**Kick-off: wooden walking chameleon robot kit**

Schools ask us for a first robot that pupils build themselves and then watch walk. We will sell it from our catalogue as a wooden chameleon on four legs that walks straight ahead. It needs no steering and no programming. Pupils must be able to see how the motor's turning becomes steps.

We plan on 3,000 kits a year. The packed contents, without battery, should cost us no more than 6 euros, for a catalogue price near 15. Any tooling has to pay for itself within two years.

What it must do:

- Run on one 9 V zinc-carbon block, IEC 6F22, which schools already stock. Makes differ: the largest is 26.5 x 17.5 x 48.5 mm, the thinnest 15.5 mm. Changing it takes no tools.
- Take about 1.1 W while walking.
- Walk one metre on a smooth table in 40 seconds or less.
- Weigh no more than 150 g, ready to walk.
- Fit a storage pigeonhole 180 mm long, 95 mm wide and 100 mm high, wherever the legs have stopped.
- Survive a pupil holding a leg. Take 0.17 N m at the drive's output, stalled, as the load.

Pupils of ten and over build it in a double lesson of 90 minutes, with small screwdrivers, scissors and white glue. Nothing hot or powered is used in class, but we can prepare pieces before packing. It lives indoors, in dry rooms.

We are an ordinary educational maker. We have printers, a router, a laser, saws, a small lathe and mill, a vacuum former and a packing bench. Outside suppliers give us moulded plastics and rubber, stamped and bent metal, castings, springs, printed boards, and the usual catalogue motors, fasteners and wire.

**Design reasoning**

**One motor, four feet**

The 1.1 W and the 6 euros both point to a single motor. I first consider a crankshaft at each end of the body, joined by a belt. That needs a second shaft, bearings and pulleys. A linkage does it with fewer pieces: a crank on each side carries a rear leg, and the rear leg has a long arm that rocks the front leg. The pupil can follow the whole movement from outside. The cranks stand half a turn apart, so that diagonal feet push together.

A bought gear motor of the TT pattern has a shaft on both sides, so it drives both cranks directly. I take the 1:120 version for 9 V: 100 rpm free, 0.17 N m stalled.

The crank radius is 8 mm. The screw in the crank pin has to pass under the deck with a 4 mm sleeve on its end, and the deck's underside is 11.25 mm above the shaft. At 8 mm the sleeve reaches 10 mm; at 10 mm it would reach 12 and strike.

The rear arm is 83 mm from joint to joint, the front leg's upper arm 32 mm, and the front pivot about 78 mm from the shaft. Shortest plus longest is 91 mm, less than the other two together (110 mm), so the crank turns right round. The angle between arm and front leg stays between 55 and 84 degrees, far from locking. The front leg swings 31 degrees, which moves a foot 42 mm below its pivot by 22 mm.

The rear foot pushes about 16 mm, twice the crank radius. At an estimated 70 rpm, two pushes a turn make 2 x 16 x 70/60 = 37 mm/s by the rear feet and 52 mm/s by the front. The feet must therefore slip a little against each other.

For torque I take the full 150 g. Half of it on one crank pin is 0.74 N, and at 8 mm that is 0.006 N m. Sliding feet add perhaps 0.01 N m. The motor can give about 0.045 N m continuously, so it works at roughly a third of that.

**Flat pieces, and where flat pieces fail**

At 3,000 kits, laser-cut 3 mm MDF suits the body and legs: no tooling, and a cheap sheet. Plywood is tougher, but costs more and can hide voids just where a screw must bite. Left and right legs are the same piece turned over, so fourteen MDF pieces need only seven outlines.

The deck is 160 x 64 mm, with its top 50 mm above the floor. Each side carries a stack of leg, crank and screw head almost 10 mm deep, which gives 84 mm overall. A bracket fits over a tab on each side of the deck and carries the front pivot. White glue fixes it, and small ribs in its slot hold it while the glue sets.

The crank can't be MDF alone. Pushed on the shaft's flats (3.9 mm wide), a 3 mm plate would see 6 x 170/(3.9² x 3) = 22 MPa and soon crush. The shaft also ends 18.4 mm from the middle, while the deck's edge is at 32. So a plastic connector reaches out from the shaft and is itself the crank. Its socket is 8.4 mm deep, which brings the same pressure down to about 8 MPa. It ends in an arm and a hollow journal, 4.8 mm across, on which the rear leg runs. An MDF disc, 32 mm across, pushes over the arm and backs the leg, but carries no torque.

Six thousand connectors a year should justify a small injection mould in ABS. Printing each one would cost machine time for ever, and its layers would lie badly for the journal. Moulding asks for draft, even walls and a simple parting. I part it at the flange's outer face and core the thick arm.

**Joints that a pupil can make**

One screw serves all six leg joints: M3 x 16, slotted. At the front pivots and top joints it turns in a 3.3 mm hole in one piece and cuts its own thread in a 2.4 mm hole in the other. The pupil stops before the leg binds. One sheet gives only 3 mm of thread, which a held leg could crush, so a 3 mm MDF pad is glued behind each of these four threads and makes it 6 mm.

At the crank, a leg that turns endlessly could wind such a screw in or out. There the screw tightens on the journal's end instead, and the journal's length leaves the leg 0.6 mm of play. Short silicone sleeves go on the ends of all six screws as soft stops. Without one, a top screw would leave 6 mm of bare thread where fingers reach for the battery.

Two cable ties hold the motor under the deck. A bracket with screws would be neater, but adds pieces and cost. The ties' worst case is a held leg. It can pull down with 0.17/0.008 = 21 N, 37.8 mm from the middle, and the gearbox then levers on its far edge, 9.4 mm out. The ties share 21 x (37.8 + 9.4)/9.4 = 105 N. The crank then points to the tail, so up to about 90 N of it can fall on the rear one, which is rated at 80 N. The front tie's holes are 12 mm apart and the motor's neck is 17.2 mm wide, so the strap pulls in from both sides and braces it.

**A battery that varies by 2 mm**

Standing on the deck, the largest battery would reach 98.5 mm, and the tail's bobbing would use up the rest of the 100. Lying below, it would need a strap. I let it stand through a window in the deck, terminals down, with 31.5 mm showing.

The window must take 17.5 mm, so a 15.5 mm battery would rattle. A sprung finger cut in the deck, 25 mm long and 3 mm wide, would see 3 x 3,000 x 2 x 3/(2 x 25²) = 43 MPa when bent by 2 mm, more than MDF bears. A loose wedge with a taper of 1 in 10 takes up the difference and stays put by friction.

The battery snap is also the switch. Pressed on both terminals, it starts the robot; pulled off, it stops it. Its leads are soldered to the motor before packing. They loop under the belly and pass under the front tie as strain relief, inboard of the crank. No wire crosses a leg joint.

**Building and mending**

The brackets are glued first, each with its pad, then the front legs are screwed on and get their own pads. A shaft screw, 2.2 mm thick, lines up the holes while a pad is pressed on, and a finger steadies the bracket's pad while the pivot screw cuts through. On the bench, the motor gets its connectors, shaft screws, discs, rear legs, crank screws and sleeves, while everything can still be reached. This unit goes under the deck and is tied. The top joints, the front and top sleeves, battery, wedge and snap follow.

For a new battery, pull off the snap and push the wedge up and out. A new motor costs two ties and two soldered joints.

**Check against the brief**

- Size: met. 160 x 84 x 85 mm standing, of 180 x 95 x 100, and the legs never pass the deck's ends. The tail rises about 9 mm in a stride, but the highest points are near the front feet and stay under 90 mm.
- Mass: about 127 g of the 150 allowed, estimated from the pieces; met, to be weighed.
- Speed: 1 m takes 27 s at the rear feet's 37 mm/s. Slip is unknown, so pace and a straight course are to be tested.
- Power: I expect 0.13 A. The battery's resistance is about 9/0.3 - 9/0.7 = 17 ohms, which leaves 6.8 V, or 0.9 W. To be tested.
- Battery: 15.5 to 17.5 mm thick, changed by hand; met. The window is 26.8 x 17.8 mm, with a slot 5 mm deep in its edge for the wedge, and the 7.3 to 5.3 mm left there beside the battery lies within the wedge's 4.5 to 8.
- Held leg at 0.17 N m: missed. The crank pin then takes 0.17/0.008 = 21 N. In bending, the front leg sees about 8 MPa and the journal 4, which is fine at this force: MDF bears about 23 and ABS 40. But the motor's acetal shaft is only 4 mm across inside the gearbox (section modulus 6.3 mm³). With an effective lever of 26 mm it sees 21 x 26/6.3 = 87 MPa, above its yield. The front pivot takes 21 x 74/42 = 37 N, 3.6 mm from the middle of the bracket's sheet. In that sheet alone its screw would tip and press on the MDF with 37/9 + 6 x 37 x 3.6/27 = 34 MPa, which can crush it. With the pad the thread is 6 mm long and its middle 5.1 mm away, which leaves 37/18 + 6 x 37 x 5.1/108 = 13 MPa. The top joint's thread would see about 20 MPa in the same way, and with its pad sees about 7. The rear tie can pass its rating. The zinc-carbon battery holds the stall to an estimated 0.065 N m, which brings the stresses in the shaft, front pivot and top joint down to about 33, 5 and 3 MPa. Near the crank's dead points the force rises further, in the legs and threads too: its peak, as the linkage gives, has still to be worked out and then tested. Before release, each connector must get a bearing under the deck, to take the leg's pull off the shaft and the ties. Its form and the order of assembly have to be worked out: the drive goes in slantwise with its connectors on, so they can't enter a closed ring fixed to the deck, and the crank screws' ends sweep round only 23.6 mm from the middle.
- Double lesson: to be tried with a class. The tools are as allowed.
- Cost: not costed, so the 6 euros aren't shown; a priced parts list must come first. One bought motor, MDF, shared outlines, ties and a snap for a switch serve it; the mould must still be shown to pay back within two years.

Some weak spots remain. There is no fuse, so the kit is for zinc-carbon only: an alkaline block could overheat a stalled motor. A resettable fuse must go into one of the leads before packing; its rating has to be tested, so that it carries the walk but trips when an alkaline block stalls the motor. The model below still lacks the connectors' bearings and the fuse. The lead loops hang less than 10 mm above the floor, so it is a robot for smooth tables.

design.py (build123d, millimetres) builds the pieces and their assembly, and ends with product, the parts list, where each made piece names the folder of its shop programs. Its other words: bodies: what moves as one, the first standing still; joins: how the copies of a body hold; joints: a tree, each at 0 in the pose drawn; after: joints that move first; holds_by: the pair that keeps a setting, or hand, or load; flexible: thin and springy; loops: pins that close a linkage; couples: gears, screws, belts and cables; cables: drawn only; order: each copy with the way it comes from, and how far; show: about six seconds of the product at work; comes_out: pulls right out; in_place: wound, tied or threaded where it sits; yearly: how many are made in a year; spec: the ratings, loads, sizes and flows of such a product; turn: leaves its place by turning; drives: what moves each axis; balances: it walks, flies, swims or balances. Part 1 of 2:

FILE: design.py
"""Walking chameleon: a laser-cut MDF school kit. One gear motor turns two opposed cranks; each carries a rear leg, whose arm rocks a front leg."""

import math

from build123d import *


# x runs from the nose to the tail. Upright pieces are drawn as seen from the left side (-y); their angles count anticlockwise from +x.

# Sheet and fits
SHEET = 3
RUNNING_HOLE = 3.3  # a screw turns in it
PILOT_HOLE = 2.4  # a screw cuts its own thread in it, and is locked by its friction
SLOT_PLAY = 0.2  # a cut slot is so much over what goes into it, and so takes the thickest sheet
SNUG = 0.05  # interference where a cut edge grips
END_PLAY = 0.3  # the least gap on each side of a leg
EDGE_R = 0.5  # on the corners of the feet, and as the lead-in of the tabs

# Linkage: places are (x, height over the deck's top)
MOTOR_X = 133
FRONT_PIVOT = (55.5, -7)
CRANK_R = 8
COUPLER = 83  # rear leg, from the top joint to the crank pin
ROCKER = 32  # front leg, from its pivot to the top joint
CRANK_ANGLE = -10
CRANK_OFFSET = 180  # the right crank stands opposite, as a straight walk needs

# Deck
DECK_TOP = 50  # over the floor
DECK_L = 160
DECK_W = 64
NOSE_W = 10
NOSE_L = 37.5
TAIL_W = 50
TAIL_L = 17.5
DECK_HOLE = 3  # eyes and tie holes
EYE_X = 11
EYE_PITCH = 8.5
WINDOW_X = 58.25
WINDOW_L = 26.8  # the largest IEC 6F22 battery, 26.5 x 17.5, drops in freely
WINDOW_W = 17.8
WEDGE_SLOT = 5  # deep, in the window's right edge

# Battery wedge: it locks itself, and clamps any 6F22 from 15.5 to 17.5 thick against the window's left edge; a thumb's 20 N holds 17 N
WEDGE_L = 35
WEDGE_TIP = 4.5
WEDGE_TAPER = 1 / 10
WEDGE_R = 2

# Bracket
BRACKET_W = 21
BRACKET_UP = 3.5  # over the deck's top
BRACKET_DOWN = 25
BRACKET_R = 5.5
TAB_W = 15
RIB_R = 0.8  # in the slot

# Thread pad, glued behind the bracket and behind the front leg's head: it doubles the screw's thread
PAD_W = 13
PAD_UP = 3.8  # over the screw; it clears the deck's underside
PAD_DOWN = 9.2
PAD_R = 2

# Front leg: its pivot is the origin
FOOT_DOWN = 42
FOOT_W = 22
HIP_UP = 40
HIP_W = 15
FRONT_EDGE = [(FOOT_W / 2, -FOOT_DOWN, EDGE_R), (8, -30, 1), (7.2, -29, 2), (5.8, -17, 80), (HIP_W / 2, 30, 20), (HIP_W / 2 - 1, HIP_UP, 6)]  # x, y, corner radius

# Rear leg: the top joint is the origin, and the crank pin lies on +x
REAR_EDGE = [  # x, y, corner radius
    (101, -29.5, EDGE_R), (81, -35.5, EDGE_R), (85.5, -27, 1),  # heel, toe, instep
    (80, -12.5, 75), (72.5, 0, 10), (55.5, 1, 75), (25.5, -2, 100), (1.5, -9.5, 25),  # shin and underside of the arm
    (-18.5, -2.5, 7), (-6, 9.5, 10),  # head
    (26, 9, 48), (41, 16, 32), (69, 19, 110), (94.5, 15, 11), (95, -23, 19),  # wavy back, haunch and calf
]

# Crank plate and motor connector
PLATE_D = 32
PLATE_GAP = 1  # to the deck's edge
LAND_W = 0.6  # only these touch the arm, so that a thumb pushes the plate on
LAND_PITCH = 13
CONNECTOR_D = 8
CONNECTOR_GAP = 0.6  # to the gearbox
FLANGE_T = 2  # the plate lies on it
FLANGE_R = 0.8  # the fillet to the barrel
ARM_W = 7.5  # the crank arm lies in the plate's slot, and takes the torque from the shaft to the crank pin
ARM_T = 6  # two diameters of thread for the crank pin's screw
ARM_PILOT = 2.6
ARM_CORE = (4.6, 2, 4)  # cored for an even wall: from the axis, diameter, depth
JOURNAL_D = 4.8  # the crank pin: the rear leg runs on it, and the screw is tightened on its end
JOURNAL_R = 0.2  # the fillet at its root
JOURNAL_BORE = 3
JOURNAL_HOLE = 5  # in the rear leg
PASSAGE_D = 4.6  # for the shaft screw and its driver
FLOOR_T = 1.5  # that screw draws it on the shaft's tip
FLOOR_HOLE = 2.4
LEAD_IN = 0.3
DRAFT = 0.6
CRUSH_R = 0.5
CRUSH = 0.1  # across a pair of ribs in the socket

# Pivot screw, M3 slotted round head, and its sleeve
SCREW_D = 3
SCREW_PITCH = 0.5
SCREW_L = 16
HEAD_D = 6
HEAD_H = 2.3
SLOT_W = 0.8
SLOT_DEPTH = 1.2
SLEEVE_D = 4  # soft tube, drawn as cut; it stretches over the thread
SLEEVE_BORE = 2.5
SLEEVE_L = 6

# Shaft screw, ISO 7049 ST2.2, in the bore at each end of the motor's shaft
SHAFT_SCREW = (2.2, 9.5, 4.2, 1.8)  # shank, length, head, its height

# Gear motor, TT pattern: its shaft is the z axis, the motor lies at -x
BOX_FRONT = -26.3
BOX_BACK = 11.3
BOX_H = 22.5
BOX_W = 18.8
BOX_WALL = 1
BOX_R = 5
BOX_EDGE_R = 0.5
BOX_RAMP = (-21, -17.5)  # from x, to x: the sides rise from the screws' land to the full width
BOX_STEP = 0.3
LUG_X = 14.3
LUG_D = 5.4
LUG_T = 3
LUG_HOLE = 3
NECK_D = 22
NECK_W = 17.2
NECK_END = -47.5
NOTCH_X = -43
NOTCH_H = 11.5
NOTCH_R = 2
HOOK_X = -37
HOOK = (2, 4, 1.2)  # long, wide, high
CASE_SCREWS = [(-23.3, way * 6.5) for way in (1, -1)]
CASE_SCREW_D = 2
CASE_SCREW_L = 12
CASE_HEAD_D = 3.5
CASE_HEAD_H = 1.3
CASE_HEAD_SEAT = 7.4
CASE_SCREW_PITCH = 0.6
CASE_PILOT = 1.6
CROSS = (2.1, 0.5, 0.8)  # the recess: long, wide, deep
SHAFT_D = 5.4  # TT output shaft
SHAFT_FLATS = 3.7
SHAFT_L = 36.8
SHAFT_WAIST = 4
SHAFT_BORE = 1.8
BEARING_PLAY = 0.1
STRAP_W = 7.5
STRAP_T = 0.6
STRAP_R = 1
STRAP_HEAD = (-38, 8, 11)  # its wider end round each hook: middle, long, wide

# Its gear train, 24/9 x 30/11 x 30/11 x 29/12 x 25/10 = 119.8; the wheels clear the screw bosses, hubs and shaft by 0.3: (module, teeth, from z, to z)
MOTOR_PINION = (0.5, 9, 0, 3)
CROWN_TEETH = 24
CROWN_D = 13
CROWN_BACK = -3.9
CROWN_FACE = 0.8
FIRST_PINION = (0.4, 11, -3, 0.8)
SECOND_WHEEL = (0.4, 30, -1.2, 0.6)
SECOND_PINION = (0.4, 11, 0.6, 4.1)
THIRD_WHEEL = (0.4, 30, 3, 4)
THIRD_PINION = (0.4, 12, 4, 5.7)
FOURTH_WHEEL = (0.4, 29, 4.2, 5.6)
FOURTH_PINION = (0.5, 10, 5.6, 8.3)
OUTPUT_WHEEL = (0.5, 25, 5.8, 8.3)
PINION_BORE = 1.95  # pressed on the spindle
TOOTH_THINNING = 0.08
PRESSURE_ANGLE = 20
GEAR_PIN_D = 1.5
GEAR_PIN_L = 18
GEAR_HUB_D = 2.8
GEAR_PLAY = 0.1

# Its 130-size motor: the axis is z, the front face z = 0
CAN_D = 20
CAN_FLATS = 15.1
CAN_L = 21.2
CAN_WALL = 0.5
BUSH_D = 6
BUSH_L = 1
CAP_L = 4
CAP_WALL = 1
MAGNET = (-15, -3, 11)  # from z, to z, width
AIR_GAP = 0.4
SPINDLE_D = 2
SPINDLE_OUT = 4.5
STACK = (-13, -5, 12.8)  # from z, to z, diameter
POLE_W = 1.8
POLE_SHOE = 0.9
POLE_GAP = 1.8
COIL = (2.4, 4.6, 1.3)  # from radius, to radius, depth of the wire
COMMUTATOR = (-24.1, -18, 3.6)  # from z, to z, diameter
BRUSH_Z = -22.6
BRUSH_W = 2
BRUSH_T = 0.3
TAG_X = 6
TAG_L = 2.5

# Cable ties, 2.5 x 160
TIE_W = 2.5
TIE_T = 1
TIE_HEAD = (5, 3.6, 4.7)  # long, high, wide
TIE_HEAD_R = 1.3
TIE_SLOT = (2, 3.1)
TAIL_TIE_PITCH = 9
NECK_TIE_PITCH = 12  # narrower than the neck, so that the strap braces it from both sides
NECK_TIE_AT = -31  # from the motor shaft

# Battery, IEC 6F22, and its snap
BATTERY_L = 25.5
BATTERY_W = 16.5
BATTERY_H = 46
BATTERY_R = 3.2
BATTERY_UP = 31.5  # over the deck's top
JACKET = 0.4
RIM = 1.5
RECESS = 2
RIM_R = 0.7
PANEL = (18.5, 10.5, 1)  # long, wide, corner radius
PANEL_H = 0.7
TERMINAL_PITCH = 12.7
TERMINAL_H = 2.5
STUD_D = 5.72
STUD_NECK = 5.2
STUD_BULB = 1.2
SOCKET_D = 8
SOCKET_WALL = 0.3
RIVET = (2.4, 1)  # holds each contact on its insulating board: diameter, grip
RIVET_HEAD = (4, 0.4)
SOCKET_SLIT = 0.5
SNAP_L = 28
SNAP_W = 15
SNAP_T = 3
SNAP_EDGE_R = 1
SNAP_GAP = 0.3
SNAP_GRIP = 0.05  # a socket springs so much on a stud's neck
SNAP_OFF = 4  # pulled down so far, it is clear of both terminals
SNAP_ANGLE = -140  # it hangs on the minus terminal alone, turned aside: the robot is off
LEAD_D = 1.3
LEAD_PITCH = 2.4
RED_TIED = -11.3  # heights at which the neck tie holds the leads on the gearbox, over the deck's top
BLACK_TIED = -10

# Places that follow from the sizes
MOTOR_AXIS = (MOTOR_X, -SHEET - BOX_H / 2)
BRACKET_Y = DECK_W / 2 - SHEET  # inner faces, from the middle
PLATE_Y = DECK_W / 2 + PLATE_GAP
FRONT_LEG_Y = DECK_W / 2 + 2 * END_PLAY
REAR_LEG_Y = PLATE_Y + SHEET + END_PLAY
CONNECTOR_Y = BOX_W / 2 + CONNECTOR_GAP
SHOULDER = PLATE_Y - CONNECTOR_Y
SOCKET_DEPTH = SHAFT_L / 2 - CONNECTOR_Y
FLANGE_D = BOX_H - 2 * PLATE_GAP  # it passes under the deck with the plate's gap
JOURNAL_L = SHEET + 2 * END_PLAY
ARM_BACK = SHOULDER + SHEET - ARM_T
BATTERY_Y = (BATTERY_W - WINDOW_W) / 2  # it lies on the window's left edge
WEDGE_Y = BATTERY_Y + BATTERY_W / 2 - SNUG  # pushed home, it bites into the slot's end and dents the jacket
WEDGE_DOWN = (WINDOW_W / 2 + WEDGE_SLOT + SNUG - WEDGE_Y - WEDGE_TIP) / WEDGE_TAPER  # its tip, under the deck's top
BOX_INSIDE = BOX_W / 2 - BOX_WALL
REAR_PIN_X = -OUTPUT_WHEEL[0] * (OUTPUT_WHEEL[1] + FOURTH_PINION[1]) / 2
FRONT_PIN_X = REAR_PIN_X - THIRD_WHEEL[0] * (THIRD_WHEEL[1] + SECOND_PINION[1]) / 2
MOTOR_L = CAN_L + CAP_L
MOTOR_FACE = Plane((BOX_FRONT, 0, 0), (0, 1, 0), (1, 0, 0))
SNAP_X = WINDOW_X + TERMINAL_PITCH / 2


def polar(origin, radius, angle):
    return origin[0] + radius * math.cos(math.radians(angle)), origin[1] + radius * math.sin(math.radians(angle))


def bearing(start, end):
    return math.degrees(math.atan2(end[1] - start[1], end[0] - start[0]))


def linkage(crank):
    """Crank pin and top joint of one side, for that crank angle."""
    pin = polar(MOTOR_AXIS, CRANK_R, crank)
    span = math.dist(FRONT_PIVOT, pin)
    opening = math.degrees(math.acos((span**2 + ROCKER**2 - COUPLER**2) / (2 * span * ROCKER)))
    return pin, polar(FRONT_PIVOT, ROCKER, bearing(FRONT_PIVOT, pin) + opening)


LEFT, RIGHT = -1, 1
CRANK = {LEFT: CRANK_ANGLE, RIGHT: CRANK_ANGLE + CRANK_OFFSET}
PIN = {side: linkage(CRANK[side])[0] for side in CRANK}
TOP = {side: linkage(CRANK[side])[1] for side in CRANK}
LEAN = {side: bearing(FRONT_PIVOT, TOP[side]) - 90 for side in CRANK}
SWING = [bearing(FRONT_PIVOT, linkage(crank)[1]) - 90 for crank in range(360)]  # a front leg's lean through one turn
BATTERY_Z = DECK_TOP + BATTERY_UP - BATTERY_H  # its terminal face
SNAP_Z = BATTERY_Z - TERMINAL_H - SNAP_GAP


def outline(corners):
    """A face through corners (x, y, radius)."""
    with BuildSketch(mode=Mode.PRIVATE) as shape:
        Polygon(*[corner[:2] for corner in corners], align=None)
        for x, y, radius in corners:
            fillet(shape.vertices().sort_by_distance((x, y, 0))[0], radius)
    return shape.sketch


def flatted(diameter, flats):
    """A round with two flats, which face along y."""
    with BuildSketch(mode=Mode.PRIVATE) as shape:
        Circle(diameter / 2)
        Rectangle(2 * diameter, flats, mode=Mode.INTERSECT)
    return shape.sketch


def teeth(module, count, turn=0):
    """An involute gear's face, with a tooth at the angle turn."""
    pitch = module * count / 2
    base, root, tip = pitch * math.cos(math.radians(PRESSURE_ANGLE)), pitch - 1.25 * module, pitch + module

    def half(radius):
        involute = lambda r: math.tan(math.acos(min(base / r, 1))) - math.acos(min(base / r, 1))
        return math.degrees((math.pi * module / 2 - TOOTH_THINNING) / (2 * pitch) + involute(pitch) - involute(radius))

    with BuildSketch(mode=Mode.PRIVATE) as shape:
        with BuildLine():
            for k in range(count):
                middle = turn + 360 * k / count
                for way in (-1, 1):
                    ThreePointArc(*[polar((0, 0), r, middle + way * half(r)) for r in (root, pitch, tip)])
                Line(polar((0, 0), tip, middle - half(tip)), polar((0, 0), tip, middle + half(tip)))
                Line(polar((0, 0), root, middle + half(root)), polar((0, 0), root, middle + 360 / count - half(root)))
        make_face()
    return shape.sketch


# Pieces that the maker cuts and moulds


def make_deck():
    with BuildPart() as deck:
        with BuildSketch():
            edge = [(0, NOSE_W / 2), (NOSE_L, DECK_W / 2), (DECK_L - TAIL_L, DECK_W / 2), (DECK_L, TAIL_W / 2)]
            Polygon(*[(x, -y) for x, y in edge], *edge[::-1], align=None)
            with Locations((FRONT_PIVOT[0], 0)):  # a notch for each bracket, and in it a tab with eased corners
                with GridLocations(0, DECK_W - SHEET, 1, 2):
                    Rectangle(BRACKET_W + SLOT_PLAY, SHEET, mode=Mode.SUBTRACT)
                RectangleRounded(TAB_W, DECK_W, EDGE_R)
            with Locations((WINDOW_X, 0)):
                Rectangle(WINDOW_L, WINDOW_W, mode=Mode.SUBTRACT)
                Rectangle(SHEET + SLOT_PLAY, WINDOW_W / 2 + WEDGE_SLOT, align=(Align.CENTER, Align.MIN), mode=Mode.SUBTRACT)
            for x, pitch in ((EYE_X, EYE_PITCH), (MOTOR_X + LUG_X, TAIL_TIE_PITCH), (MOTOR_X + NECK_TIE_AT, NECK_TIE_PITCH)):
                with Locations((x, pitch / 2), (x, -pitch / 2)):
                    Circle(DECK_HOLE / 2, mode=Mode.SUBTRACT)
        extrude(amount=SHEET)
    return deck.part


def make_battery_wedge():
    """Its tip is at the origin, and its straight edge, which lies on the battery, along y."""
    edge = outline([(0, 0, EDGE_R), (WEDGE_TIP, 0, EDGE_R), (WEDGE_TIP + WEDGE_TAPER * WEDGE_L, WEDGE_L, WEDGE_R), (0, WEDGE_L, WEDGE_R)])
    with BuildPart() as wedge:
        with BuildSketch():
            add(edge)
        extrude(amount=SHEET)
    return wedge.part


def make_bracket():
    """The origin is level with the deck's top. The slot is glued on the deck's tab; its ends and two ribs hold it while the glue sets."""
    with BuildPart() as bracket:
        with BuildSketch() as face:
            with Locations((0, (BRACKET_UP - BRACKET_DOWN) / 2)):
                Rectangle(BRACKET_W, BRACKET_UP + BRACKET_DOWN)
            fillet(face.vertices().group_by(Axis.Y)[0], BRACKET_R)
            with Locations((0, -SHEET)):
                Rectangle(TAB_W - SNUG, SHEET + SLOT_PLAY, align=(Align.CENTER, Align.MIN), mode=Mode.SUBTRACT)
            with Locations((0, RIB_R - SNUG)):
                with GridLocations(TAB_W / 2, 0, 2, 1):
                    Circle(RIB_R)
            with Locations((0, FRONT_PIVOT[1])):
                Circle(PILOT_HOLE / 2, mode=Mode.SUBTRACT)
        extrude(amount=SHEET)
    return bracket.part


def make_thread_pad():
    """The screw's hole is the origin."""
    with BuildPart() as pad:
        with BuildSketch():
            with Locations((0, (PAD_UP - PAD_DOWN) / 2)):
                RectangleRounded(PAD_W, PAD_UP + PAD_DOWN, PAD_R)
            Circle(PILOT_HOLE / 2, mode=Mode.SUBTRACT)
        extrude(amount=SHEET)
    return pad.part


def make_front_leg():
    edge = outline(FRONT_EDGE + [(-x, y, radius) for x, y, radius in FRONT_EDGE[::-1]])
    with BuildPart() as leg:
        with BuildSketch():
            add(edge)
            Circle(RUNNING_HOLE / 2, mode=Mode.SUBTRACT)
            with Locations((0, ROCKER)):
                Circle(PILOT_HOLE / 2, mode=Mode.SUBTRACT)
        extrude(amount=SHEET)
    return leg.part


def make_rear_leg():
    edge = outline(REAR_EDGE[::-1])
    with BuildPart() as leg:
        with BuildSketch():
            add(edge)
            Circle(RUNNING_HOLE / 2, mode=Mode.SUBTRACT)
            with Locations((COUPLER, 0)):
                Circle(JOURNAL_HOLE / 2, mode=Mode.SUBTRACT)
        extrude(amount=SHEET)
    return leg.part


def make_crank_plate():
    """Four narrow lands in its slot hold it on the connector's arm, and the rear leg keeps it there. It backs the leg, and carries no torque."""
    with BuildPart() as plate:
        with BuildSketch():
            Circle(PLATE_D / 2)
            with Locations((CRANK_R / 2, 0)):
                SlotCenterToCenter(CRANK_R, ARM_W + SLOT_PLAY, mode=Mode.SUBTRACT)
                with GridLocations(LAND_PITCH, 0, 2, 1):
                    Rectangle(LAND_W, ARM_W)
                SlotCenterToCenter(CRANK_R, ARM_W - SNUG, mode=Mode.SUBTRACT)
        extrude(amount=SHEET)
    return plate.part


def connector_body():
    """The connector's outside: barrel, flange, crank arm and journal. The crank pin lies on +x."""
    with BuildPart() as body:
        with BuildSketch():
            Circle(CONNECTOR_D / 2)
        extrude(amount=SHOULDER, taper=-DRAFT)
        with BuildSketch(Plane.XY.offset(SHOULDER)):
            Circle(FLANGE_D / 2)
        extrude(amount=-FLANGE_T)
        fillet(body.edges().filter_by(GeomType.CIRCLE).group_by(Axis.Z)[1].sort_by(SortBy.RADIUS)[0], FLANGE_R)
        with BuildSketch(Plane.XY.offset(SHOULDER)):  # behind the plate the arm keeps within the flange
            SlotCenterPoint((CRANK_R / 2, 0), (CRANK_R, 0), ARM_W)
            Circle(FLANGE_D / 2, mode=Mode.INTERSECT)
        extrude(amount=ARM_BACK - SHOULDER)
        with BuildSketch(Plane.XY.offset(SHOULDER)):
            SlotCenterPoint((CRANK_R / 2, 0), (CRANK_R, 0), ARM_W)
        extrude(amount=SHEET)
        chamfer(body.faces().sort_by(Axis.Z)[-1].edges(), LEAD_IN)
        with BuildSketch(Plane.XY.offset(SHOULDER + SHEET)):
            with Locations((CRANK_R, 0)):
                Circle(JOURNAL_D / 2)
        extrude(amount=JOURNAL_L, taper=DRAFT)
        fillet(body.edges(Select.LAST).sort_by(Axis.Z)[0], JOURNAL_R)
    return body.part


def connector_pilot():
    """The hole in which the crank pin's screw forms its thread; it eases toward the back, where the wall is thin."""
    with BuildPart() as pilot:
        with BuildSketch(Plane.XY.offset(SHOULDER + SHEET)):
            with Locations((CRANK_R, 0)):
                Circle(ARM_PILOT / 2)
        extrude(amount=-ARM_T, taper=-DRAFT)
    return pilot.part


def connector_socket():
    """The socket for a TT shaft, whose tip stops on its floor."""
    draft = 2 * SOCKET_DEPTH * math.tan(math.radians(DRAFT))
    sections = [(height, flatted(SHAFT_D + wider, SHAFT_FLATS + wider)) for height, wider in ((0, draft + 2 * LEAD_IN), (LEAD_IN, draft), (SOCKET_DEPTH, 0))]
    with BuildPart() as socket:
        for height, section in sections:
            with BuildSketch(Plane.XY.offset(height)):
                add(section)
        loft(ruled=True)
        with BuildSketch(Plane.XY.offset(SOCKET_DEPTH)):  # straight crush ribs take up the play on the shaft's flats
            with GridLocations(SHAFT_FLATS / 2, SHAFT_FLATS - CRUSH + 2 * CRUSH_R, 2, 2):
                Circle(CRUSH_R)
        extrude(amount=4 * LEAD_IN - SOCKET_DEPTH, mode=Mode.SUBTRACT)
    return socket.part


def connector_holes():
    """What is cored from the outer end: the shaft screw's hole and passage, the arm's pocket and the journal's bore."""
    floor, face = SOCKET_DEPTH + FLOOR_T, SHOULDER + SHEET
    core_x, core_d, core_depth = ARM_CORE
    with BuildPart() as holes:
        for x, diameter, start, end in ((0, FLOOR_HOLE, SOCKET_DEPTH, floor), (0, PASSAGE_D, floor, face), (core_x, core_d, face - core_depth, face), (CRANK_R, JOURNAL_BORE, face, face + JOURNAL_L)):
            with BuildSketch(Plane.XY.offset(start)):
                with Locations((x, 0)):
                    Circle(diameter / 2)
            extrude(amount=end - start, taper=-DRAFT)
    return holes.part


def make_motor_connector():
    body, hollows = connector_body(), [connector_socket(), connector_pilot(), connector_holes()]
    with BuildPart() as connector:
        add(body)
        add(hollows, mode=Mode.SUBTRACT)
    return connector.part


def make_sleeve():
    with BuildPart() as sleeve:
        with BuildSketch():
            Circle(SLEEVE_D / 2)
            Circle(SLEEVE_BORE / 2, mode=Mode.SUBTRACT)
        extrude(amount=SLEEVE_L)
    return sleeve.part


# Bought screws and ties


def round_head_screw(shank, length, head, height):
    with BuildPart() as screw:
        with BuildSketch(Plane.XZ):
            with BuildLine():
                Polyline((0, height), (0, -length), (shank / 2 - LEAD_IN, -length), (shank / 2, LEAD_IN - length), (shank / 2, 0), (head / 2, 0), (head / 2, height / 5))
                TangentArc((0, height), (head / 2, height / 5), tangent=(1, 0))
            make_face()
        revolve(axis=Axis.Z)
    return screw.part


def make_pivot_screw():
    blank = round_head_screw(SCREW_D, SCREW_L, HEAD_D, HEAD_H)
    with BuildPart() as screw:
        add(blank)
        with Locations((0, 0, HEAD_H)):
            Box(2 * HEAD_D, SLOT_W, 2 * SLOT_DEPTH, mode=Mode.SUBTRACT)
    return screw.part


def cross_head_screw(shank, length, head, height):
    blank = round_head_screw(shank, length, head, height)
    with BuildPart() as screw:
        add(blank)
        with Locations((0, 0, height)):
            for turn in (0, 90):
                Box(*CROSS[:2], 2 * CROSS[2], rotation=(0, 0, turn), mode=Mode.SUBTRACT)
    return screw.part


def make_shaft_screw():
    return cross_head_screw(*SHAFT_SCREW)


def tie_round(inside, head_x):
    """A tie drawn tight round the face inside, whose top edge is the deck's top, with its tail cut off."""
    with BuildPart() as head:
        Box(*TIE_HEAD)
        fillet(head.edges(), TIE_HEAD_R)
    with BuildPart() as tie:
        with BuildSketch():
            add(inside)
            offset(amount=TIE_T)
            add(inside, mode=Mode.SUBTRACT)
        extrude(amount=TIE_W / 2, both=True)
        with Locations((head_x, TIE_HEAD[1] / 2, 0)):
            add(head.part)
        with Locations((head_x, TIE_HEAD[1], 0)):
            Box(TIE_SLOT[0], TIE_T, TIE_SLOT[1], mode=Mode.SUBTRACT)  # the slot with the pawl
            Box(TIE_T, TIE_T, TIE_W)  # the cut tail
    return tie.part


def make_tail_tie():
    """Through the deck and the gearbox's lug, drawn into a V that holds the lug in the middle."""
    hole, depth = (TAIL_TIE_PITCH - TIE_T) / 2, -MOTOR_AXIS[1] - math.sqrt(LUG_HOLE**2 - TIE_W**2) / 2
    edge = [(LUG_T / 2, -depth), (hole, -SHEET), (hole, 0)]
    with BuildSketch() as inside:
        Polygon(*edge, *[(-x, y) for x, y in edge[::-1]], align=None)
    return tie_round(inside.sketch, hole - TIE_HEAD[0] / 2)


def make_neck_tie():
    """Through the deck, over both shoulders of the gearbox's neck and round it; at +x it takes in both leads, as their strain relief."""
    hole, side, flat = (NECK_TIE_PITCH - TIE_T) / 2, NECK_W / 2, math.sqrt(NECK_D**2 - NECK_W**2) / 2
    high, low = MOTOR_AXIS[1] + flat, MOTOR_AXIS[1] - flat
    with BuildSketch() as inside:
        with BuildLine():
            Polyline((-side, low), (-side, high), (-hole, -SHEET), (-hole, 0), (hole, 0), (hole, -SHEET), (side, high),
                     (side + LEAD_D, BLACK_TIED + LEAD_D / 4), (side + LEAD_D, RED_TIED), (side, low))
            ThreePointArc((side, low), (0, MOTOR_AXIS[1] - NECK_D / 2), (-side, low))
        make_face()
    return tie_round(inside.sketch, 0)


# The bought gear motor


def gearbox_half(side):
    """The half at +z (side 1), which takes the screws' heads, or at -z."""
    neck, can = flatted(NECK_D, NECK_W), flatted(CAN_D, CAN_FLATS)
    middle, length = (BOX_FRONT + BOX_BACK) / 2, BOX_BACK - BOX_FRONT
    with BuildPart() as half:
        for wall, mode in ((0, Mode.ADD), (BOX_WALL, Mode.SUBTRACT)):
            with BuildSketch() as plan:
                with Locations((middle, 0)):
                    Rectangle(length - 2 * wall, BOX_H - 2 * wall)
                fillet(plan.vertices().group_by(Axis.X)[-1], BOX_R - wall)
                if wall:
                    with Locations(*CASE_SCREWS):
                        Circle(CASE_HEAD_D / 2 + wall / 2, mode=Mode.SUBTRACT)
            extrude(amount=BOX_W / 2 - wall, both=True, mode=mode)
            if not wall:
                with BuildSketch(Plane.XZ):
                    land, top = side * (BOX_W / 2 - BOX_STEP), side * BOX_W / 2
                    Polygon((BOX_FRONT, land), (BOX_RAMP[0], land), (BOX_RAMP[1], top), (BOX_FRONT, top), align=None)
                extrude(amount=BOX_H, both=True, mode=Mode.SUBTRACT)
                fillet(half.faces().sort_by(Axis.X)[0].edges(), BOX_EDGE_R)
        with BuildSketch():  # tail lug
            with Locations((BOX_BACK, 0)):
                Rectangle(LUG_X - BOX_BACK, LUG_D, align=(Align.MIN, Align.CENTER))
            with Locations((LUG_X, 0)):
                Circle(LUG_D / 2)
                Circle(LUG_HOLE / 2, mode=Mode.SUBTRACT)
        extrude(amount=LUG_T / 2, both=True)
        with BuildSketch(MOTOR_FACE):  # the neck that cradles the motor
            add(neck)
            add(can, mode=Mode.SUBTRACT)
        extrude(amount=NECK_END - BOX_FRONT)
        with BuildSketch(MOTOR_FACE):
            Circle(BUSH_D / 2)
        extrude(amount=BOX_WALL, mode=Mode.SUBTRACT)
        with BuildSketch():
            with Locations((NECK_END, 0)):
                RectangleRounded(2 * (NOTCH_X - NECK_END), NOTCH_H, NOTCH_R)
        extrude(amount=BOX_W, both=True, mode=Mode.SUBTRACT)
        with Locations((HOOK_X, 0, side * (NECK_W + HOOK[2]) / 2)):
            Box(*HOOK)
        Cylinder((SHAFT_D + BEARING_PLAY) / 2, BOX_W, mode=Mode.SUBTRACT)
        with Locations((FRONT_PIN_X, 0), (REAR_PIN_X, 0)):
            Cylinder(GEAR_PIN_D / 2, GEAR_PIN_L, mode=Mode.SUBTRACT)
        with Locations(*CASE_SCREWS):
            if side > 0:
                Cylinder(CASE_SCREW_D / 2 + BEARING_PLAY, BOX_W, mode=Mode.SUBTRACT)
                with Locations((0, 0, CASE_HEAD_SEAT)):
                    Cylinder(CASE_HEAD_D / 2 + 2 * BEARING_PLAY, BOX_W, align=(Align.CENTER, Align.CENTER, Align.MIN), mode=Mode.SUBTRACT)
            else:
                Cylinder(CASE_PILOT / 2, 2 * CASE_HEAD_SEAT, mode=Mode.SUBTRACT)
        split(bisect_by=Plane.XY, keep=Keep.TOP if side > 0 else Keep.BOTTOM)
    return half.part


def make_gearbox_lid():
    return gearbox_half(1)


def make_gearbox_case():
    return gearbox_half(-1)


def make_case_screw():
    return cross_head_screw(CASE_SCREW_D, CASE_SCREW_L, CASE_HEAD_D, CASE_HEAD_H)


def make_motor_strap():
    end = BOX_FRONT - MOTOR_L - BUSH_L
    start = STRAP_HEAD[0]
    with BuildPart() as strap:
        for grow, mode in ((STRAP_T, Mode.ADD), (0, Mode.SUBTRACT)):
            with BuildSketch(Plane.XZ) as band:
                with Locations((start, 0)):
                    Rectangle(start - end + grow, NECK_W + 2 * grow, align=(Align.MAX, Align.CENTER))
                fillet(band.vertices().group_by(Axis.X)[0], STRAP_R + grow)
            extrude(amount=STRAP_W / 2, both=True, mode=mode)
        for side in (1, -1):
            with BuildSketch(Plane.XY.offset(side * NECK_W / 2)):
                with Locations((start, 0)):
                    RectangleRounded(*STRAP_HEAD[1:], STRAP_R)
            extrude(amount=side * STRAP_T)
        with Locations((HOOK_X, 0, 0)):
            Box(HOOK[0], HOOK[1] + 2 * BEARING_PLAY, 2 * NECK_W, mode=Mode.SUBTRACT)
    return strap.part


def make_gear_pin():
    with BuildPart() as pin:
        Cylinder(GEAR_PIN_D / 2, GEAR_PIN_L)
    return pin.part


def compound_gear(wheel, pinion, low, high, wheel_way=0, pinion_way=0):
    """A wheel and a pinion on one hub, which runs from low to high. Toward its mate, at the angle given, the wheel has a gap and the pinion a tooth."""
    faces = [(teeth(*pinion[:2], pinion_way), *pinion[2:])]
    if wheel:
        faces.append((teeth(*wheel[:2], wheel_way + 180 / wheel[1]), *wheel[2:]))
    with BuildPart() as gear:
        for face, start, end in faces:
            with BuildSketch(Plane.XY.offset(start)):
                add(face)
            extrude(amount=end - start)
        with Locations((0, 0, (low + high) / 2)):
            Cylinder(GEAR_HUB_D / 2, high - low)
            Cylinder((GEAR_PIN_D + BEARING_PLAY) / 2, high - low, mode=Mode.SUBTRACT)
    return gear.part


def make_crown_gear():
    module = MOTOR_PINION[0]
    pitch, level = module * CROWN_TEETH / 2, -module * MOTOR_PINION[1] / 2
    root, tip = level - 1.25 * module, level + module
    core = compound_gear(None, FIRST_PINION, GEAR_PLAY - BOX_INSIDE, THIRD_WHEEL[2] - GEAR_PLAY)
    with BuildPart() as tooth:
        with BuildSketch(Plane.YZ.offset(pitch - CROWN_FACE / 2)):
            with Locations((0, root)):
                Trapezoid(2 * module, tip - root, 90 - PRESSURE_ANGLE, align=(Align.CENTER, Align.MIN))
        extrude(amount=CROWN_FACE)
    with BuildPart() as gear:
        with BuildSketch(Plane.XY.offset(CROWN_BACK)):
            Circle(CROWN_D / 2)
            Circle(GEAR_HUB_D / 2, mode=Mode.SUBTRACT)
        extrude(amount=root - CROWN_BACK)
        with PolarLocations(0, CROWN_TEETH, 180 / CROWN_TEETH):
            add(tooth.part)
        add(core)
    return gear.part


def make_second_gear():
    return compound_gear(SECOND_WHEEL, SECOND_PINION, GEAR_PLAY - BOX_INSIDE, SECOND_PINION[3], 180, 180)


def make_third_gear():
    return compound_gear(THIRD_WHEEL, THIRD_PINION, THIRD_WHEEL[2], BOX_INSIDE - GEAR_PLAY)


def make_fourth_gear():
    return compound_gear(FOURTH_WHEEL, FOURTH_PINION, FOURTH_WHEEL[2], FOURTH_PINION[3], 180)


def make_output_shaft():
    ends, wheel = flatted(SHAFT_D, SHAFT_FLATS), teeth(*OUTPUT_WHEEL[:2], -CRANK_ANGLE)
    start, end = OUTPUT_WHEEL[2:]
    with BuildPart() as shaft:
        Cylinder(SHAFT_WAIST / 2, BOX_W)
        for side in (1, -1):
            with BuildSketch(Plane.XY.offset(side * BOX_W / 2)):
                add(ends)
            extrude(amount=side * (SHAFT_L - BOX_W) / 2)
            with Locations((0, 0, side * (BOX_W / 2 + end) / 2)):
                Cylinder(SHAFT_D / 2, BOX_W / 2 - end)  # journal
            with Locations((0, 0, side * SHAFT_L / 2)):
                Cylinder(SHAFT_BORE / 2, SHAFT_L - BOX_W, mode=Mode.SUBTRACT)
        with Locations((0, 0, BOX_WALL / 2 - end)):
            Cylinder(SHAFT_D / 2 + BOX_WALL, BOX_WALL)  # thrust collar
        with BuildSketch(Plane.XY.offset(start)):
            add(wheel)
        extrude(amount=end - start)
    return shaft.part


def make_motor_pinion():
    face = teeth(*MOTOR_PINION[:2], -90)
    with BuildPart() as pinion:
        with BuildSketch():
            add(face)
            Circle(PINION_BORE / 2, mode=Mode.SUBTRACT)
        extrude(amount=MOTOR_PINION[3])
    return pinion.part


def make_motor_can():
    outside, inside = flatted(CAN_D, CAN_FLATS), flatted(CAN_D - 2 * CAN_WALL, CAN_FLATS - 2 * CAN_WALL)
    with BuildPart() as can:
        with BuildSketch():
            add(outside)
        extrude(amount=-CAN_L)
        with BuildSketch(Plane.XY.offset(-CAN_WALL)):
            add(inside)
        extrude(amount=-CAN_L, mode=Mode.SUBTRACT)
        with Locations((0, 0, BUSH_L / 2)):
            Cylinder(BUSH_D / 2, BUSH_L)
        Cylinder((SPINDLE_D + BEARING_PLAY) / 2, 4 * BUSH_L, mode=Mode.SUBTRACT)
    return can.part


def make_magnet():
    with BuildPart() as magnet:
        with BuildSketch(Plane.XY.offset(MAGNET[0])):
            Circle(CAN_D / 2 - CAN_WALL)
            Circle(STACK[2] / 2 + AIR_GAP, mode=Mode.SUBTRACT)
            Rectangle(CAN_D, MAGNET[2], align=(Align.MIN, Align.CENTER), mode=Mode.INTERSECT)
        extrude(amount=MAGNET[1] - MAGNET[0])
    return magnet.part


def make_armature():
    """Spindle, three-pole stack, commutator and thrust collar."""
    with BuildPart() as armature:
        with BuildSketch(Plane.XY.offset(STACK[0])):
            Circle(STACK[2] / 2)
            Circle(STACK[2] / 2 - POLE_SHOE, mode=Mode.SUBTRACT)
            with PolarLocations(STACK[2] / 2, 3, 60):
                Rectangle(4 * POLE_SHOE, POLE_GAP, mode=Mode.SUBTRACT)
            with PolarLocations(0, 3):
                Rectangle((STACK[2] - POLE_SHOE) / 2, POLE_W, align=(Align.MIN, Align.CENTER))
            Circle(SPINDLE_D)
        extrude(amount=STACK[1] - STACK[0])
        for start, end, diameter in ((-MOTOR_L - BUSH_L / 2, SPINDLE_OUT, SPINDLE_D), COMMUTATOR, (-CAN_WALL - BUSH_L, -CAN_WALL - GEAR_PLAY, COMMUTATOR[2])):
            with Locations((0, 0, (start + end) / 2)):
                Cylinder(diameter / 2, end - start)
    return armature.part


def make_winding():
    """The coil round one pole."""
    inner, outer, depth = COIL
    with BuildPart() as winding:
        with BuildSketch(Plane.YZ.offset(inner)):
            with Locations((0, (STACK[0] + STACK[1]) / 2)):
                RectangleRounded(POLE_W + 2 * depth, STACK[1] - STACK[0] + 2 * depth, depth)
                Rectangle(POLE_W, STACK[1] - STACK[0], mode=Mode.SUBTRACT)
        extrude(amount=outer - inner)
    return winding.part


def make_brush():
    """A leaf that lies on the commutator; its tag passes out through the end cap."""
    with BuildPart() as brush:
        with BuildSketch(Plane.XZ.offset(COMMUTATOR[2] / 2)):
            with Locations((TAG_X / 2, BRUSH_Z)):
                Rectangle(TAG_X + BRUSH_W, BRUSH_W)
            with Locations((TAG_X, BRUSH_Z)):
                Rectangle(BRUSH_W, MOTOR_L + TAG_L + BRUSH_Z, align=(Align.CENTER, Align.MAX))
        extrude(amount=BRUSH_T)
    return brush.part


def make_end_cap():
    outside, inside = flatted(CAN_D, CAN_FLATS), flatted(CAN_D - 2 * CAP_WALL, CAN_FLATS - 2 * CAP_WALL)
    brush = make_brush()
    with BuildPart() as cap:
        with BuildSketch(Plane.XY.offset(-CAN_L)):
            add(outside)
        extrude(amount=-CAP_L)
        with BuildSketch(Plane.XY.offset(-CAN_L)):
            add(inside)
        extrude(amount=CAP_WALL - CAP_L, mode=Mode.SUBTRACT)
        with Locations((0, 0, -MOTOR_L - BUSH_L / 2)):
            Cylinder(BUSH_D / 2, BUSH_L)
        Cylinder((SPINDLE_D + BEARING_PLAY) / 2, 4 * MOTOR_L, mode=Mode.SUBTRACT)
        with PolarLocations(0, 2):
            add(brush, mode=Mode.SUBTRACT)
    return cap.part


# The bought battery, terminals down from z = 0, and its snap


def make_battery_jacket():
    with BuildPart() as jacket:
        with BuildSketch():
            RectangleRounded(BATTERY_L, BATTERY_W, BATTERY_R)
        extrude(amount=BATTERY_H)
        with BuildSketch(Plane.XY.offset(RECESS)):
            RectangleRounded(BATTERY_L - 2 * JACKET, BATTERY_W - 2 * JACKET, BATTERY_R - JACKET)
        extrude(amount=BATTERY_H - 2 * RECESS, mode=Mode.SUBTRACT)
        with BuildSketch():
            RectangleRounded(BATTERY_L - 2 * RIM, BATTERY_W - 2 * RIM, BATTERY_R - RIM)
        extrude(amount=BATTERY_H, mode=Mode.SUBTRACT)
        fillet(jacket.edges().group_by(Axis.Z)[0] + jacket.edges().group_by(Axis.Z)[-1], RIM_R)  # rolled in at both ends
    return jacket.part


def contact_rivet():
    """The rivet under a contact, which stands on z = 0."""
    with BuildPart() as rivet:
        for start, (diameter, length) in ((0, RIVET), (RIVET[1], RIVET_HEAD)):
            with BuildSketch(Plane.XY.offset(-start)):
                Circle(diameter / 2)
            extrude(amount=-length)
    return rivet.part


def make_battery_cells():
    """The stack of six cells between the terminal plate and the base plate."""
    rivet = contact_rivet()
    with BuildPart() as cells:
        with BuildSketch(Plane.XY.offset(RECESS)):
            RectangleRounded(BATTERY_L - 2 * JACKET, BATTERY_W - 2 * JACKET, BATTERY_R - JACKET)
        extrude(amount=BATTERY_H - 2 * RECESS)
        with BuildSketch(Plane.XY.offset(RECESS)):
            RectangleRounded(BATTERY_L - 2 * RIM, BATTERY_W - 2 * RIM, BATTERY_R - RIM)
        extrude(amount=-RECESS)
        with BuildSketch(Plane.XY.offset(BATTERY_H - RECESS)):
            RectangleRounded(*PANEL)
        extrude(amount=PANEL_H, taper=45)  # the base plate's raised panel
        with GridLocations(TERMINAL_PITCH, 0, 2, 1):
            add(rivet, rotation=(180, 0, 0), mode=Mode.SUBTRACT)
    return cells.part


def make_stud():
    """The male snap contact: a bulb on a neck."""
    rivet = contact_rivet()
    with BuildPart() as stud:
        with BuildSketch(Plane.XZ) as section:
            Rectangle(STUD_NECK / 2, TERMINAL_H, align=Align.MIN)
            with Locations((0, TERMINAL_H)):
                Rectangle(STUD_D / 2, STUD_BULB, align=(Align.MIN, Align.MAX))
            fillet(section.vertices().group_by(Axis.X)[-1], (STUD_D - STUD_NECK) / 2 - SNAP_GRIP)
        revolve(axis=Axis.Z)
        add(rivet)
    return stud.part


def make_socket():
    """The female snap contact: a slit crown of sheet, whose rim is rolled in and springs over the bulb."""
    lip, rivet = SNAP_GAP + STUD_BULB, contact_rivet()
    with BuildPart() as socket:
        with BuildSketch(Plane.XZ) as section:
            Rectangle(SOCKET_D / 2, TERMINAL_H, align=Align.MIN)
            fillet(section.vertices().group_by(Axis.Y)[-1].sort_by(Axis.X)[-1], SOCKET_WALL)
            with Locations((0, SOCKET_WALL)):
                Rectangle(SOCKET_D / 2 - SOCKET_WALL, TERMINAL_H - 2 * SOCKET_WALL, align=Align.MIN, mode=Mode.SUBTRACT)
            with Locations((0, lip)):
                Rectangle((STUD_NECK - SNAP_GRIP) / 2 + SOCKET_WALL, TERMINAL_H - lip, align=Align.MIN)
                Rectangle((STUD_NECK - SNAP_GRIP) / 2, TERMINAL_H, align=Align.MIN, mode=Mode.SUBTRACT)
        revolve(axis=Axis.Z)
        with Locations((0, 0, TERMINAL_H + 2 * SOCKET_WALL)):
            for turn in (20, 110):
                Box(2 * SOCKET_D, SOCKET_SLIT, 2 * TERMINAL_H, rotation=(0, 0, turn), mode=Mode.SUBTRACT)
        add(rivet)
    return socket.part


def make_snap_cover():
    """Its stud stands on the origin, its socket on +x."""
    rivet = contact_rivet()
    with BuildPart() as cover:
        with BuildSketch():
            with Locations((TERMINAL_PITCH / 2, 0)):
                SlotOverall(SNAP_L, SNAP_W)
        extrude(amount=-SNAP_T)
        fillet(cover.faces().sort_by(Axis.Z)[0].edges() + cover.faces().sort_by(Axis.Z)[-1].edges(), SNAP_EDGE_R)
        with Locations((0, 0), (TERMINAL_PITCH, 0)):
            add(rivet, mode=Mode.SUBTRACT)
    return cover.part


def point(place, y=0):
    """A place of the linkage as a point of the robot."""
    return [place[0], y, DECK_TOP + place[1]]


def upright(place, side, inner, angle=0, thickness=SHEET):
    """Stands a flat piece on that side, its inner face so far from the middle."""
    return Pos(*point(place, -inner if side == LEFT else inner + thickness)) * Rot(90, 0, 0) * Rot(0, 0, angle)


def outward(place, side, distance, angle=0):
    """Points a piece's z axis away from the middle."""
    return Pos(*point(place, side * distance)) * Rot(0, -angle, 0) * Rot(-90 * side, 0, 0)


def across_deck(x):
    """Stands a tie's loop across the deck."""
    return Location(Plane((x, 0, DECK_TOP), (0, -1, 0), (-1, 0, 0)))


GEARBOX = outward(MOTOR_AXIS, LEFT, 0)
MOTOR = GEARBOX * Location(MOTOR_FACE)
BATTERY = Pos(WINDOW_X, BATTERY_Y, BATTERY_Z)
WEDGE = Location(Plane((WINDOW_X - SHEET / 2, WEDGE_Y, DECK_TOP - WEDGE_DOWN), (0, 1, 0), (1, 0, 0)))
SNAP = Pos(SNAP_X, BATTERY_Y, SNAP_Z) * Rot(0, 0, SNAP_ANGLE)
FRONT_HEAD_Y = FRONT_LEG_Y + SHEET + END_PLAY
REAR_HEAD_Y = REAR_LEG_Y + SHEET + END_PLAY

# The leads' loops under the belly: (x, y, height over the deck's top); the black one keeps inboard of the crank plate
TIED = (MOTOR_X + NECK_TIE_AT, -(NECK_W + LEAD_D) / 2)
RED_LOOP = [(68, -15, -23), (80, -15, -30.5), (97, -16, -35), (105, -20, -41), (109, -26, -39), (114, -24.5, -31), (115, -19, -21.5), (109, -12, -13),
            (*TIED, RED_TIED), (97, -10.3, -11), (86, -11, -11), (79.5, -11, -15), (79, -7, -20)]
BLACK_LOOP = [(70, -14, -24), (75, -14, -34), (83, -16, -39.5), (102, -22, -36.5), (113, -23, -39), (121, -23, -38.5), (125, -21, -31), (121, -17, -20.5), (111, -11.5, -11),
              (*TIED, BLACK_TIED), (97, -10.2, -9), (83, -9.5, -7.5), (78.5, -5, -8)]


def lead(way, loop):
    """From the snap's edge, round its loop and under the neck tie, to a tag of the motor: way 1 is the red lead, to the lower tag."""
    start = SNAP * Pos((TERMINAL_PITCH + way * LEAD_PITCH) / 2, SNAP_W / 2, -SNAP_T / 2)
    tag = MOTOR * Pos(-way * TAG_X, (way * (COMMUTATOR[2] + BRUSH_T) + BRUSH_T) / 2, LEAD_D / 2 - MOTOR_L - TAG_L)
    points = [start.position, *(Vector(x, y, DECK_TOP + z) for x, y, z in loop), tag.position]
    middle = [["frame", list(b), list(((b - a).normalized() + (c - b).normalized()).normalized())] for a, b, c in zip(points, points[1:], points[2:])]
    return [["snap", list(points[0]), list(start.y_axis.direction)], *middle, ["frame", list(points[-1]), [0, 1, 0]]]

if __name__ == "__main__":
    bracket, pad, front_leg, rear_leg, plate = make_bracket(), make_thread_pad(), make_front_leg(), make_rear_leg(), make_crank_plate()
    connector, shaft_screw, screw, sleeve = make_motor_connector(), make_shaft_screw(), make_pivot_screw(), make_sleeve()
    case_screw, gear_pin, magnet, winding, brush = make_case_screw(), make_gear_pin(), make_magnet(), make_winding(), make_brush()
    stud, socket = make_stud(), make_socket()
    assembly = Compound(children=[
        Pos(0, 0, DECK_TOP - SHEET) * make_deck(),  # Deck-1
        *[upright((FRONT_PIVOT[0], 0), side, BRACKET_Y) * bracket for side in CRANK],  # Bracket
        *[upright(FRONT_PIVOT, side, BRACKET_Y - SHEET) * pad for side in CRANK],  # Thread pad
        *[upright(TOP[side], side, FRONT_LEG_Y - SHEET, LEAN[side]) * pad for side in CRANK],  # Thread pad
        *[upright(FRONT_PIVOT, side, FRONT_LEG_Y, LEAN[side]) * front_leg for side in CRANK],  # Front leg
        *[upright(TOP[side], side, REAR_LEG_Y, bearing(TOP[side], PIN[side])) * rear_leg for side in CRANK],  # Rear leg
        *[upright(MOTOR_AXIS, side, PLATE_Y, CRANK[side]) * plate for side in CRANK],  # Crank plate
        *[outward(MOTOR_AXIS, side, CONNECTOR_Y, CRANK[side]) * connector for side in CRANK],  # Motor connector
        *[outward(MOTOR_AXIS, side, SHAFT_L / 2 + FLOOR_T) * shaft_screw for side in CRANK],  # Shaft screw
        *[outward(FRONT_PIVOT, side, FRONT_HEAD_Y, -35) * screw for side in CRANK],  # Pivot screw
        *[outward(PIN[side], side, REAR_HEAD_Y) * screw for side in CRANK],  # Pivot screw
        *[outward(TOP[side], side, REAR_HEAD_Y, 60) * screw for side in CRANK],  # Pivot screw
        *[outward(FRONT_PIVOT, side, BRACKET_Y - SHEET - SLEEVE_L) * sleeve for side in CRANK],  # Sleeve
        *[outward(PIN[side], side, CONNECTOR_Y + ARM_BACK - SLEEVE_L) * sleeve for side in CRANK],  # Sleeve
        *[outward(TOP[side], side, FRONT_LEG_Y - SHEET - SLEEVE_L) * sleeve for side in CRANK],  # Sleeve
        across_deck(MOTOR_X + LUG_X) * make_tail_tie(),  # Tail tie-1
        across_deck(MOTOR_X + NECK_TIE_AT) * make_neck_tie(),  # Neck tie-1
        GEARBOX * make_gearbox_case(),  # Gearbox case-1
        GEARBOX * make_gearbox_lid(),  # Gearbox lid-1
        *[GEARBOX * Pos(x, y, CASE_HEAD_SEAT) * case_screw for x, y in CASE_SCREWS],  # Case screw
        GEARBOX * make_motor_strap(),  # Motor strap-1
        *[GEARBOX * Pos(x, 0, 0) * gear_pin for x in (FRONT_PIN_X, REAR_PIN_X)],  # Gear pin
        GEARBOX * Pos(FRONT_PIN_X, 0, 0) * make_crown_gear(),  # Crown gear-1
        GEARBOX * Pos(REAR_PIN_X, 0, 0) * make_second_gear(),  # Second gear-1
        GEARBOX * Pos(FRONT_PIN_X, 0, 0) * make_third_gear(),  # Third gear-1
        GEARBOX * Pos(REAR_PIN_X, 0, 0) * make_fourth_gear(),  # Fourth gear-1
        MOTOR * Pos(0, 0, SPINDLE_OUT - MOTOR_PINION[3]) * make_motor_pinion(),  # Motor pinion-1
        MOTOR * make_motor_can(),  # Motor can-1
        *[MOTOR * Rot(0, 0, turn) * magnet for turn in (0, 180)],  # Magnet
        MOTOR * make_armature(),  # Armature-1
        *[MOTOR * Rot(0, 0, turn) * winding for turn in (0, 120, 240)],  # Winding
        MOTOR * make_end_cap(),  # End cap-1
        *[MOTOR * Rot(0, 0, turn) * brush for turn in (0, 180)],  # Brush
        GEARBOX * Rot(0, 0, CRANK_ANGLE) * make_output_shaft(),  # Output shaft-1
        BATTERY * make_battery_jacket(),  # Battery jacket-1
        BATTERY * make_battery_cells(),  # Battery cells-1
        BATTERY * Pos(-TERMINAL_PITCH / 2, 0, 0) * Rot(180, 0, 0) * stud,  # Battery plus terminal-1
        BATTERY * Pos(TERMINAL_PITCH / 2, 0, 0) * Rot(180, 0, 0) * socket,  # Battery minus terminal-1
        WEDGE * make_battery_wedge(),  # Battery wedge-1
        SNAP * make_snap_cover(),  # Snap cover-1
        SNAP * stud,  # Snap stud-1
        SNAP * Pos(TERMINAL_PITCH, 0, 0) * socket,  # Snap socket-1
    ])

GEAR_MOTOR = "BO gear motor with plastic gearbox 1:120, 9 V, 100 rpm, 0.7 A stalled, shaft on both sides"
BLOCK = "heavy duty zinc-carbon battery 9 V, PP3 size, steel jacket"
CLIP = "9 V battery snap clip with 150 mm leads, 26 AWG"
TIE = {"bought": "cable tie 2.5 x 160, nylon, 80 N", "material": "pa66", "finish": "natural white nylon", "grams": 0.3, "flexible": True}
ACROSS = [0, -1, 0]  # a positive turn of the cranks walks it nose first
GEAR_MOTOR_PARTS = {  # copies, material, finish, grams
    "Gearbox case": (1, "ABS", "white plastic", 2.8),
    "Gearbox lid": (1, "ABS", "white plastic", 2.7),
    "Motor strap": (1, "PVC", "#dfe3e8 plastic", 0.3),
    "Gear pin": (2, "steel", "steel", 0.25),
    "Crown gear": (1, "acetal (POM)", "white plastic", 0.4),
    "Second gear": (1, "acetal (POM)", "white plastic", 0.3),
    "Third gear": (1, "acetal (POM)", "white plastic", 0.3),
    "Fourth gear": (1, "acetal (POM)", "white plastic", 0.3),
    "Output shaft": (1, "acetal (POM)", "white plastic", 1.2),
    "Motor pinion": (1, "acetal (POM)", "white plastic", 0.05),
    "Motor can": (1, "steel", "zinc steel", 6),
    "Magnet": (2, "ferrite", "dark grey", 1.9),
    "Armature": (1, "steel", "steel", 4.7),
    "Winding": (3, "copper", "copper", 0.5),
    "End cap": (1, "PA6", "black plastic", 0.5),
    "Brush": (2, "phosphor bronze", "phosphor bronze", 0.06),
}
GEAR_MOTOR_COPIES = [f"{name}-{k + 1}" for name, part in GEAR_MOTOR_PARTS.items() for k in range(part[0])] + ["Case screw-1", "Case screw-2"]
BATTERY_COPIES = ["Battery jacket-1", "Battery cells-1", "Battery plus terminal-1", "Battery minus terminal-1"]
SNAP_COPIES = ["Snap cover-1", "Snap stud-1", "Snap socket-1"]
SIDES = ((1, LEFT, "left"), (2, RIGHT, "right"))
SNAP_ON = -180 - SNAP_ANGLE  # in line with both terminals
STAGES = [  # follower, its copy, its pin, what it meshes with toward the output, and the ratio between them
    ("fourth gear", "Fourth gear-1", REAR_PIN_X, "crank", "Output shaft-1", -OUTPUT_WHEEL[1] / FOURTH_PINION[1]),
    ("third gear", "Third gear-1", FRONT_PIN_X, "fourth gear", "Fourth gear-1", -FOURTH_WHEEL[1] / THIRD_PINION[1]),
    ("second gear", "Second gear-1", REAR_PIN_X, "third gear", "Third gear-1", -THIRD_WHEEL[1] / SECOND_PINION[1]),
    ("crown gear", "Crown gear-1", FRONT_PIN_X, "second gear", "Second gear-1", -SECOND_WHEEL[1] / FIRST_PINION[1]),
]

product = {
    "name": "Walking chameleon robot kit",
    "yearly": 3000,
    "pieces": {
        "Deck": {"folder": "deck", "material": "MDF", "finish": "MDF"},
        "Bracket": {"folder": "bracket", "material": "MDF", "finish": "MDF"},
        "Thread pad": {"folder": "thread_pad", "material": "MDF", "finish": "MDF"},
        "Front leg": {"folder": "front_leg", "material": "MDF", "finish": "MDF"},
        "Rear leg": {"folder": "rear_leg", "material": "MDF", "finish": "MDF"},
        "Crank plate": {"folder": "crank_plate", "material": "MDF", "finish": "MDF"},
        "Battery wedge": {"folder": "battery_wedge", "material": "MDF", "finish": "MDF"},
        "Motor connector": {"folder": "motor_connector", "material": "ABS", "finish": "#6b3f38 plastic"},
        "Sleeve": {"folder": "sleeve", "material": "silicone", "finish": "clear"},
        "Pivot screw": {"bought": "slotted round head screw M3 x 16, yellow zinc", "material": "steel", "finish": "#c6bf8e zinc", "grams": 1.1,
                        "threads": [{"male": True, "d": SCREW_D, "pitch": -SCREW_PITCH, "from": [0, 0, 0], "to": [0, 0, -SCREW_L]}]},
        "Shaft screw": {"bought": "TAPPING 2.2x9.5"},
        "Tail tie": TIE,
        "Neck tie": TIE,
        **{name: {"bought": GEAR_MOTOR, "material": material, "finish": finish, "grams": grams} for name, (_, material, finish, grams) in GEAR_MOTOR_PARTS.items()},
        "Case screw": {"bought": GEAR_MOTOR, "material": "steel", "finish": "zinc steel", "grams": 0.35,
                       "threads": [{"male": True, "d": CASE_SCREW_D, "pitch": -CASE_SCREW_PITCH, "from": [0, 0, 0], "to": [0, 0, -CASE_SCREW_L]}]},
        "Battery jacket": {"bought": BLOCK, "material": "steel", "finish": "#b5121f paint", "grams": 8},
        "Battery cells": {"bought": BLOCK, "material": "zinc carbon cells", "finish": "#b9c6dc paint", "grams": 28},
        "Battery plus terminal": {"bought": BLOCK, "material": "nickel steel", "finish": "nickel", "grams": 0.5},
        "Battery minus terminal": {"bought": BLOCK, "material": "nickel steel", "finish": "nickel", "grams": 0.3, "flexible": True},
        "Snap cover": {"bought": CLIP, "material": "PVC", "finish": "black plastic", "grams": 2},
        "Snap stud": {"bought": CLIP, "material": "nickel steel", "finish": "nickel", "grams": 0.4},
        "Snap socket": {"bought": CLIP, "material": "nickel steel", "finish": "nickel", "grams": 0.3, "flexible": True},
    },
    "bodies": {
        "frame": ["Deck-1"],
        "cranks": ["Output shaft-1", "Motor connector-1", "Motor connector-2", "Shaft screw-1", "Shaft screw-2", "Crank plate-1", "Crank plate-2",
                   "Pivot screw-3", "Pivot screw-4", "Sleeve-3", "Sleeve-4"],
        **{f"{word} front leg": [f"Front leg-{k}", f"Thread pad-{k + 2}", f"Pivot screw-{k + 4}", f"Sleeve-{k + 4}"] for k, _, word in SIDES},
        **{f"{word} rear leg": [f"Rear leg-{k}"] for k, _, word in SIDES},
        **{name: [copy] for name, copy, *_ in STAGES},
        "rotor": ["Armature-1", "Motor pinion-1", "Winding-1", "Winding-2", "Winding-3"],
        "battery": BATTERY_COPIES,
        "wedge": ["Battery wedge-1"],
        "snap": SNAP_COPIES,
    },
    "joins": [
        *[[f"Bracket-{k}", "Deck-1", "glue"] for k in (1, 2)],  # white wood glue on the tab and in the notch
        *[[f"Thread pad-{k}", f"Bracket-{k}", "glue"] for k in (1, 2)],
        *[[f"Thread pad-{k + 2}", f"Front leg-{k}", "glue"] for k in (1, 2)],
        *[[f"Motor connector-{k}", "Output shaft-1", "press"] for k in (1, 2)],
        *[[f"Crank plate-{k}", f"Motor connector-{k}", "press"] for k in (1, 2)],
        *[[f"Sleeve-{k}", f"Pivot screw-{k}", "press"] for k in (1, 2, 3, 4, 5, 6)],
        *[[tie, held, "tie"] for tie in ("Tail tie-1", "Neck tie-1") for held in ("Deck-1", "Gearbox case-1")],  # one turn, locked by its pawl
    ],
    "joints": [  # the cranks turn without end; the linkage swings each front leg through 31 degrees
        {"name": "crank", "type": "hinge", "on": "frame", "moves": "cranks", "at": point(MOTOR_AXIS), "axis": ACROSS},
        *[{"name": f"{word} crank pin", "type": "hinge", "on": "cranks", "moves": f"{word} rear leg", "at": point(PIN[side], side * (REAR_LEG_Y + SHEET / 2)), "axis": ACROSS} for _, side, word in SIDES],
        *[{"name": f"{word} front pivot", "type": "hinge", "on": "frame", "moves": f"{word} front leg", "at": point(FRONT_PIVOT, side * (FRONT_LEG_Y + SHEET / 2)), "axis": ACROSS,
           "range": [min(SWING) - LEAN[side], max(SWING) - LEAN[side]]} for _, side, word in SIDES],
        *[{"name": name, "type": "hinge", "on": "frame", "moves": name, "at": point((MOTOR_X + x, MOTOR_AXIS[1])), "axis": ACROSS} for name, _, x, *_ in STAGES],
        {"name": "rotor", "type": "hinge", "on": "frame", "moves": "rotor", "at": point((MOTOR_X + BOX_FRONT, MOTOR_AXIS[1])), "axis": [1, 0, 0]},
        # To change the battery, the wedge is pushed up and out; the new one is held at its height, and the wedge pushed down beside it
        {"name": "wedge", "type": "slide", "on": "frame", "moves": "wedge", "at": [WINDOW_X, WEDGE_Y, DECK_TOP], "axis": [0, 0, 1], "range": [0, WEDGE_DOWN],
         "comes_out": True, "holds_by": ["Battery wedge-1", "Deck-1"]},
        {"name": "battery", "type": "slide", "on": "frame", "moves": "battery", "at": [WINDOW_X, BATTERY_Y, DECK_TOP], "axis": [0, 0, 1], "range": [0, BATTERY_H - BATTERY_UP],
         "after": {"snap.slide": -SNAP_OFF, "wedge": WEDGE_DOWN}, "comes_out": True, "holds_by": ["Battery wedge-1", "Battery jacket-1"]},
        # Once pulled off, the snap hangs free on its leads; its range is only the way from off to on
        {"name": "snap", "type": "turn-slide", "on": "battery", "moves": "snap", "at": [SNAP_X, BATTERY_Y, BATTERY_Z - TERMINAL_H / 2], "axis": [0, 0, 1],
         "range": {"slide": [-SNAP_OFF, 0], "turn": [SNAP_ON, 0]}, "after": {"snap.slide": -SNAP_OFF}, "comes_out": True, "holds_by": ["Snap stud-1", "Battery minus terminal-1"]},
    ],
    "loops": [{"between": [f"{word} rear leg", f"{word} front leg"], "at": point(TOP[side], side * (REAR_LEG_Y + SHEET / 2)), "axis": ACROSS} for _, side, word in SIDES],
    "couples": [
        *[{"follows": name, "drive": drive, "ratio": ratio, "between": [copy, other]} for name, copy, _, drive, other, ratio in STAGES],
        {"follows": "rotor", "drive": "crown gear", "ratio": -CROWN_TEETH / MOTOR_PINION[1], "between": ["Motor pinion-1", "Crown gear-1"]},
    ],
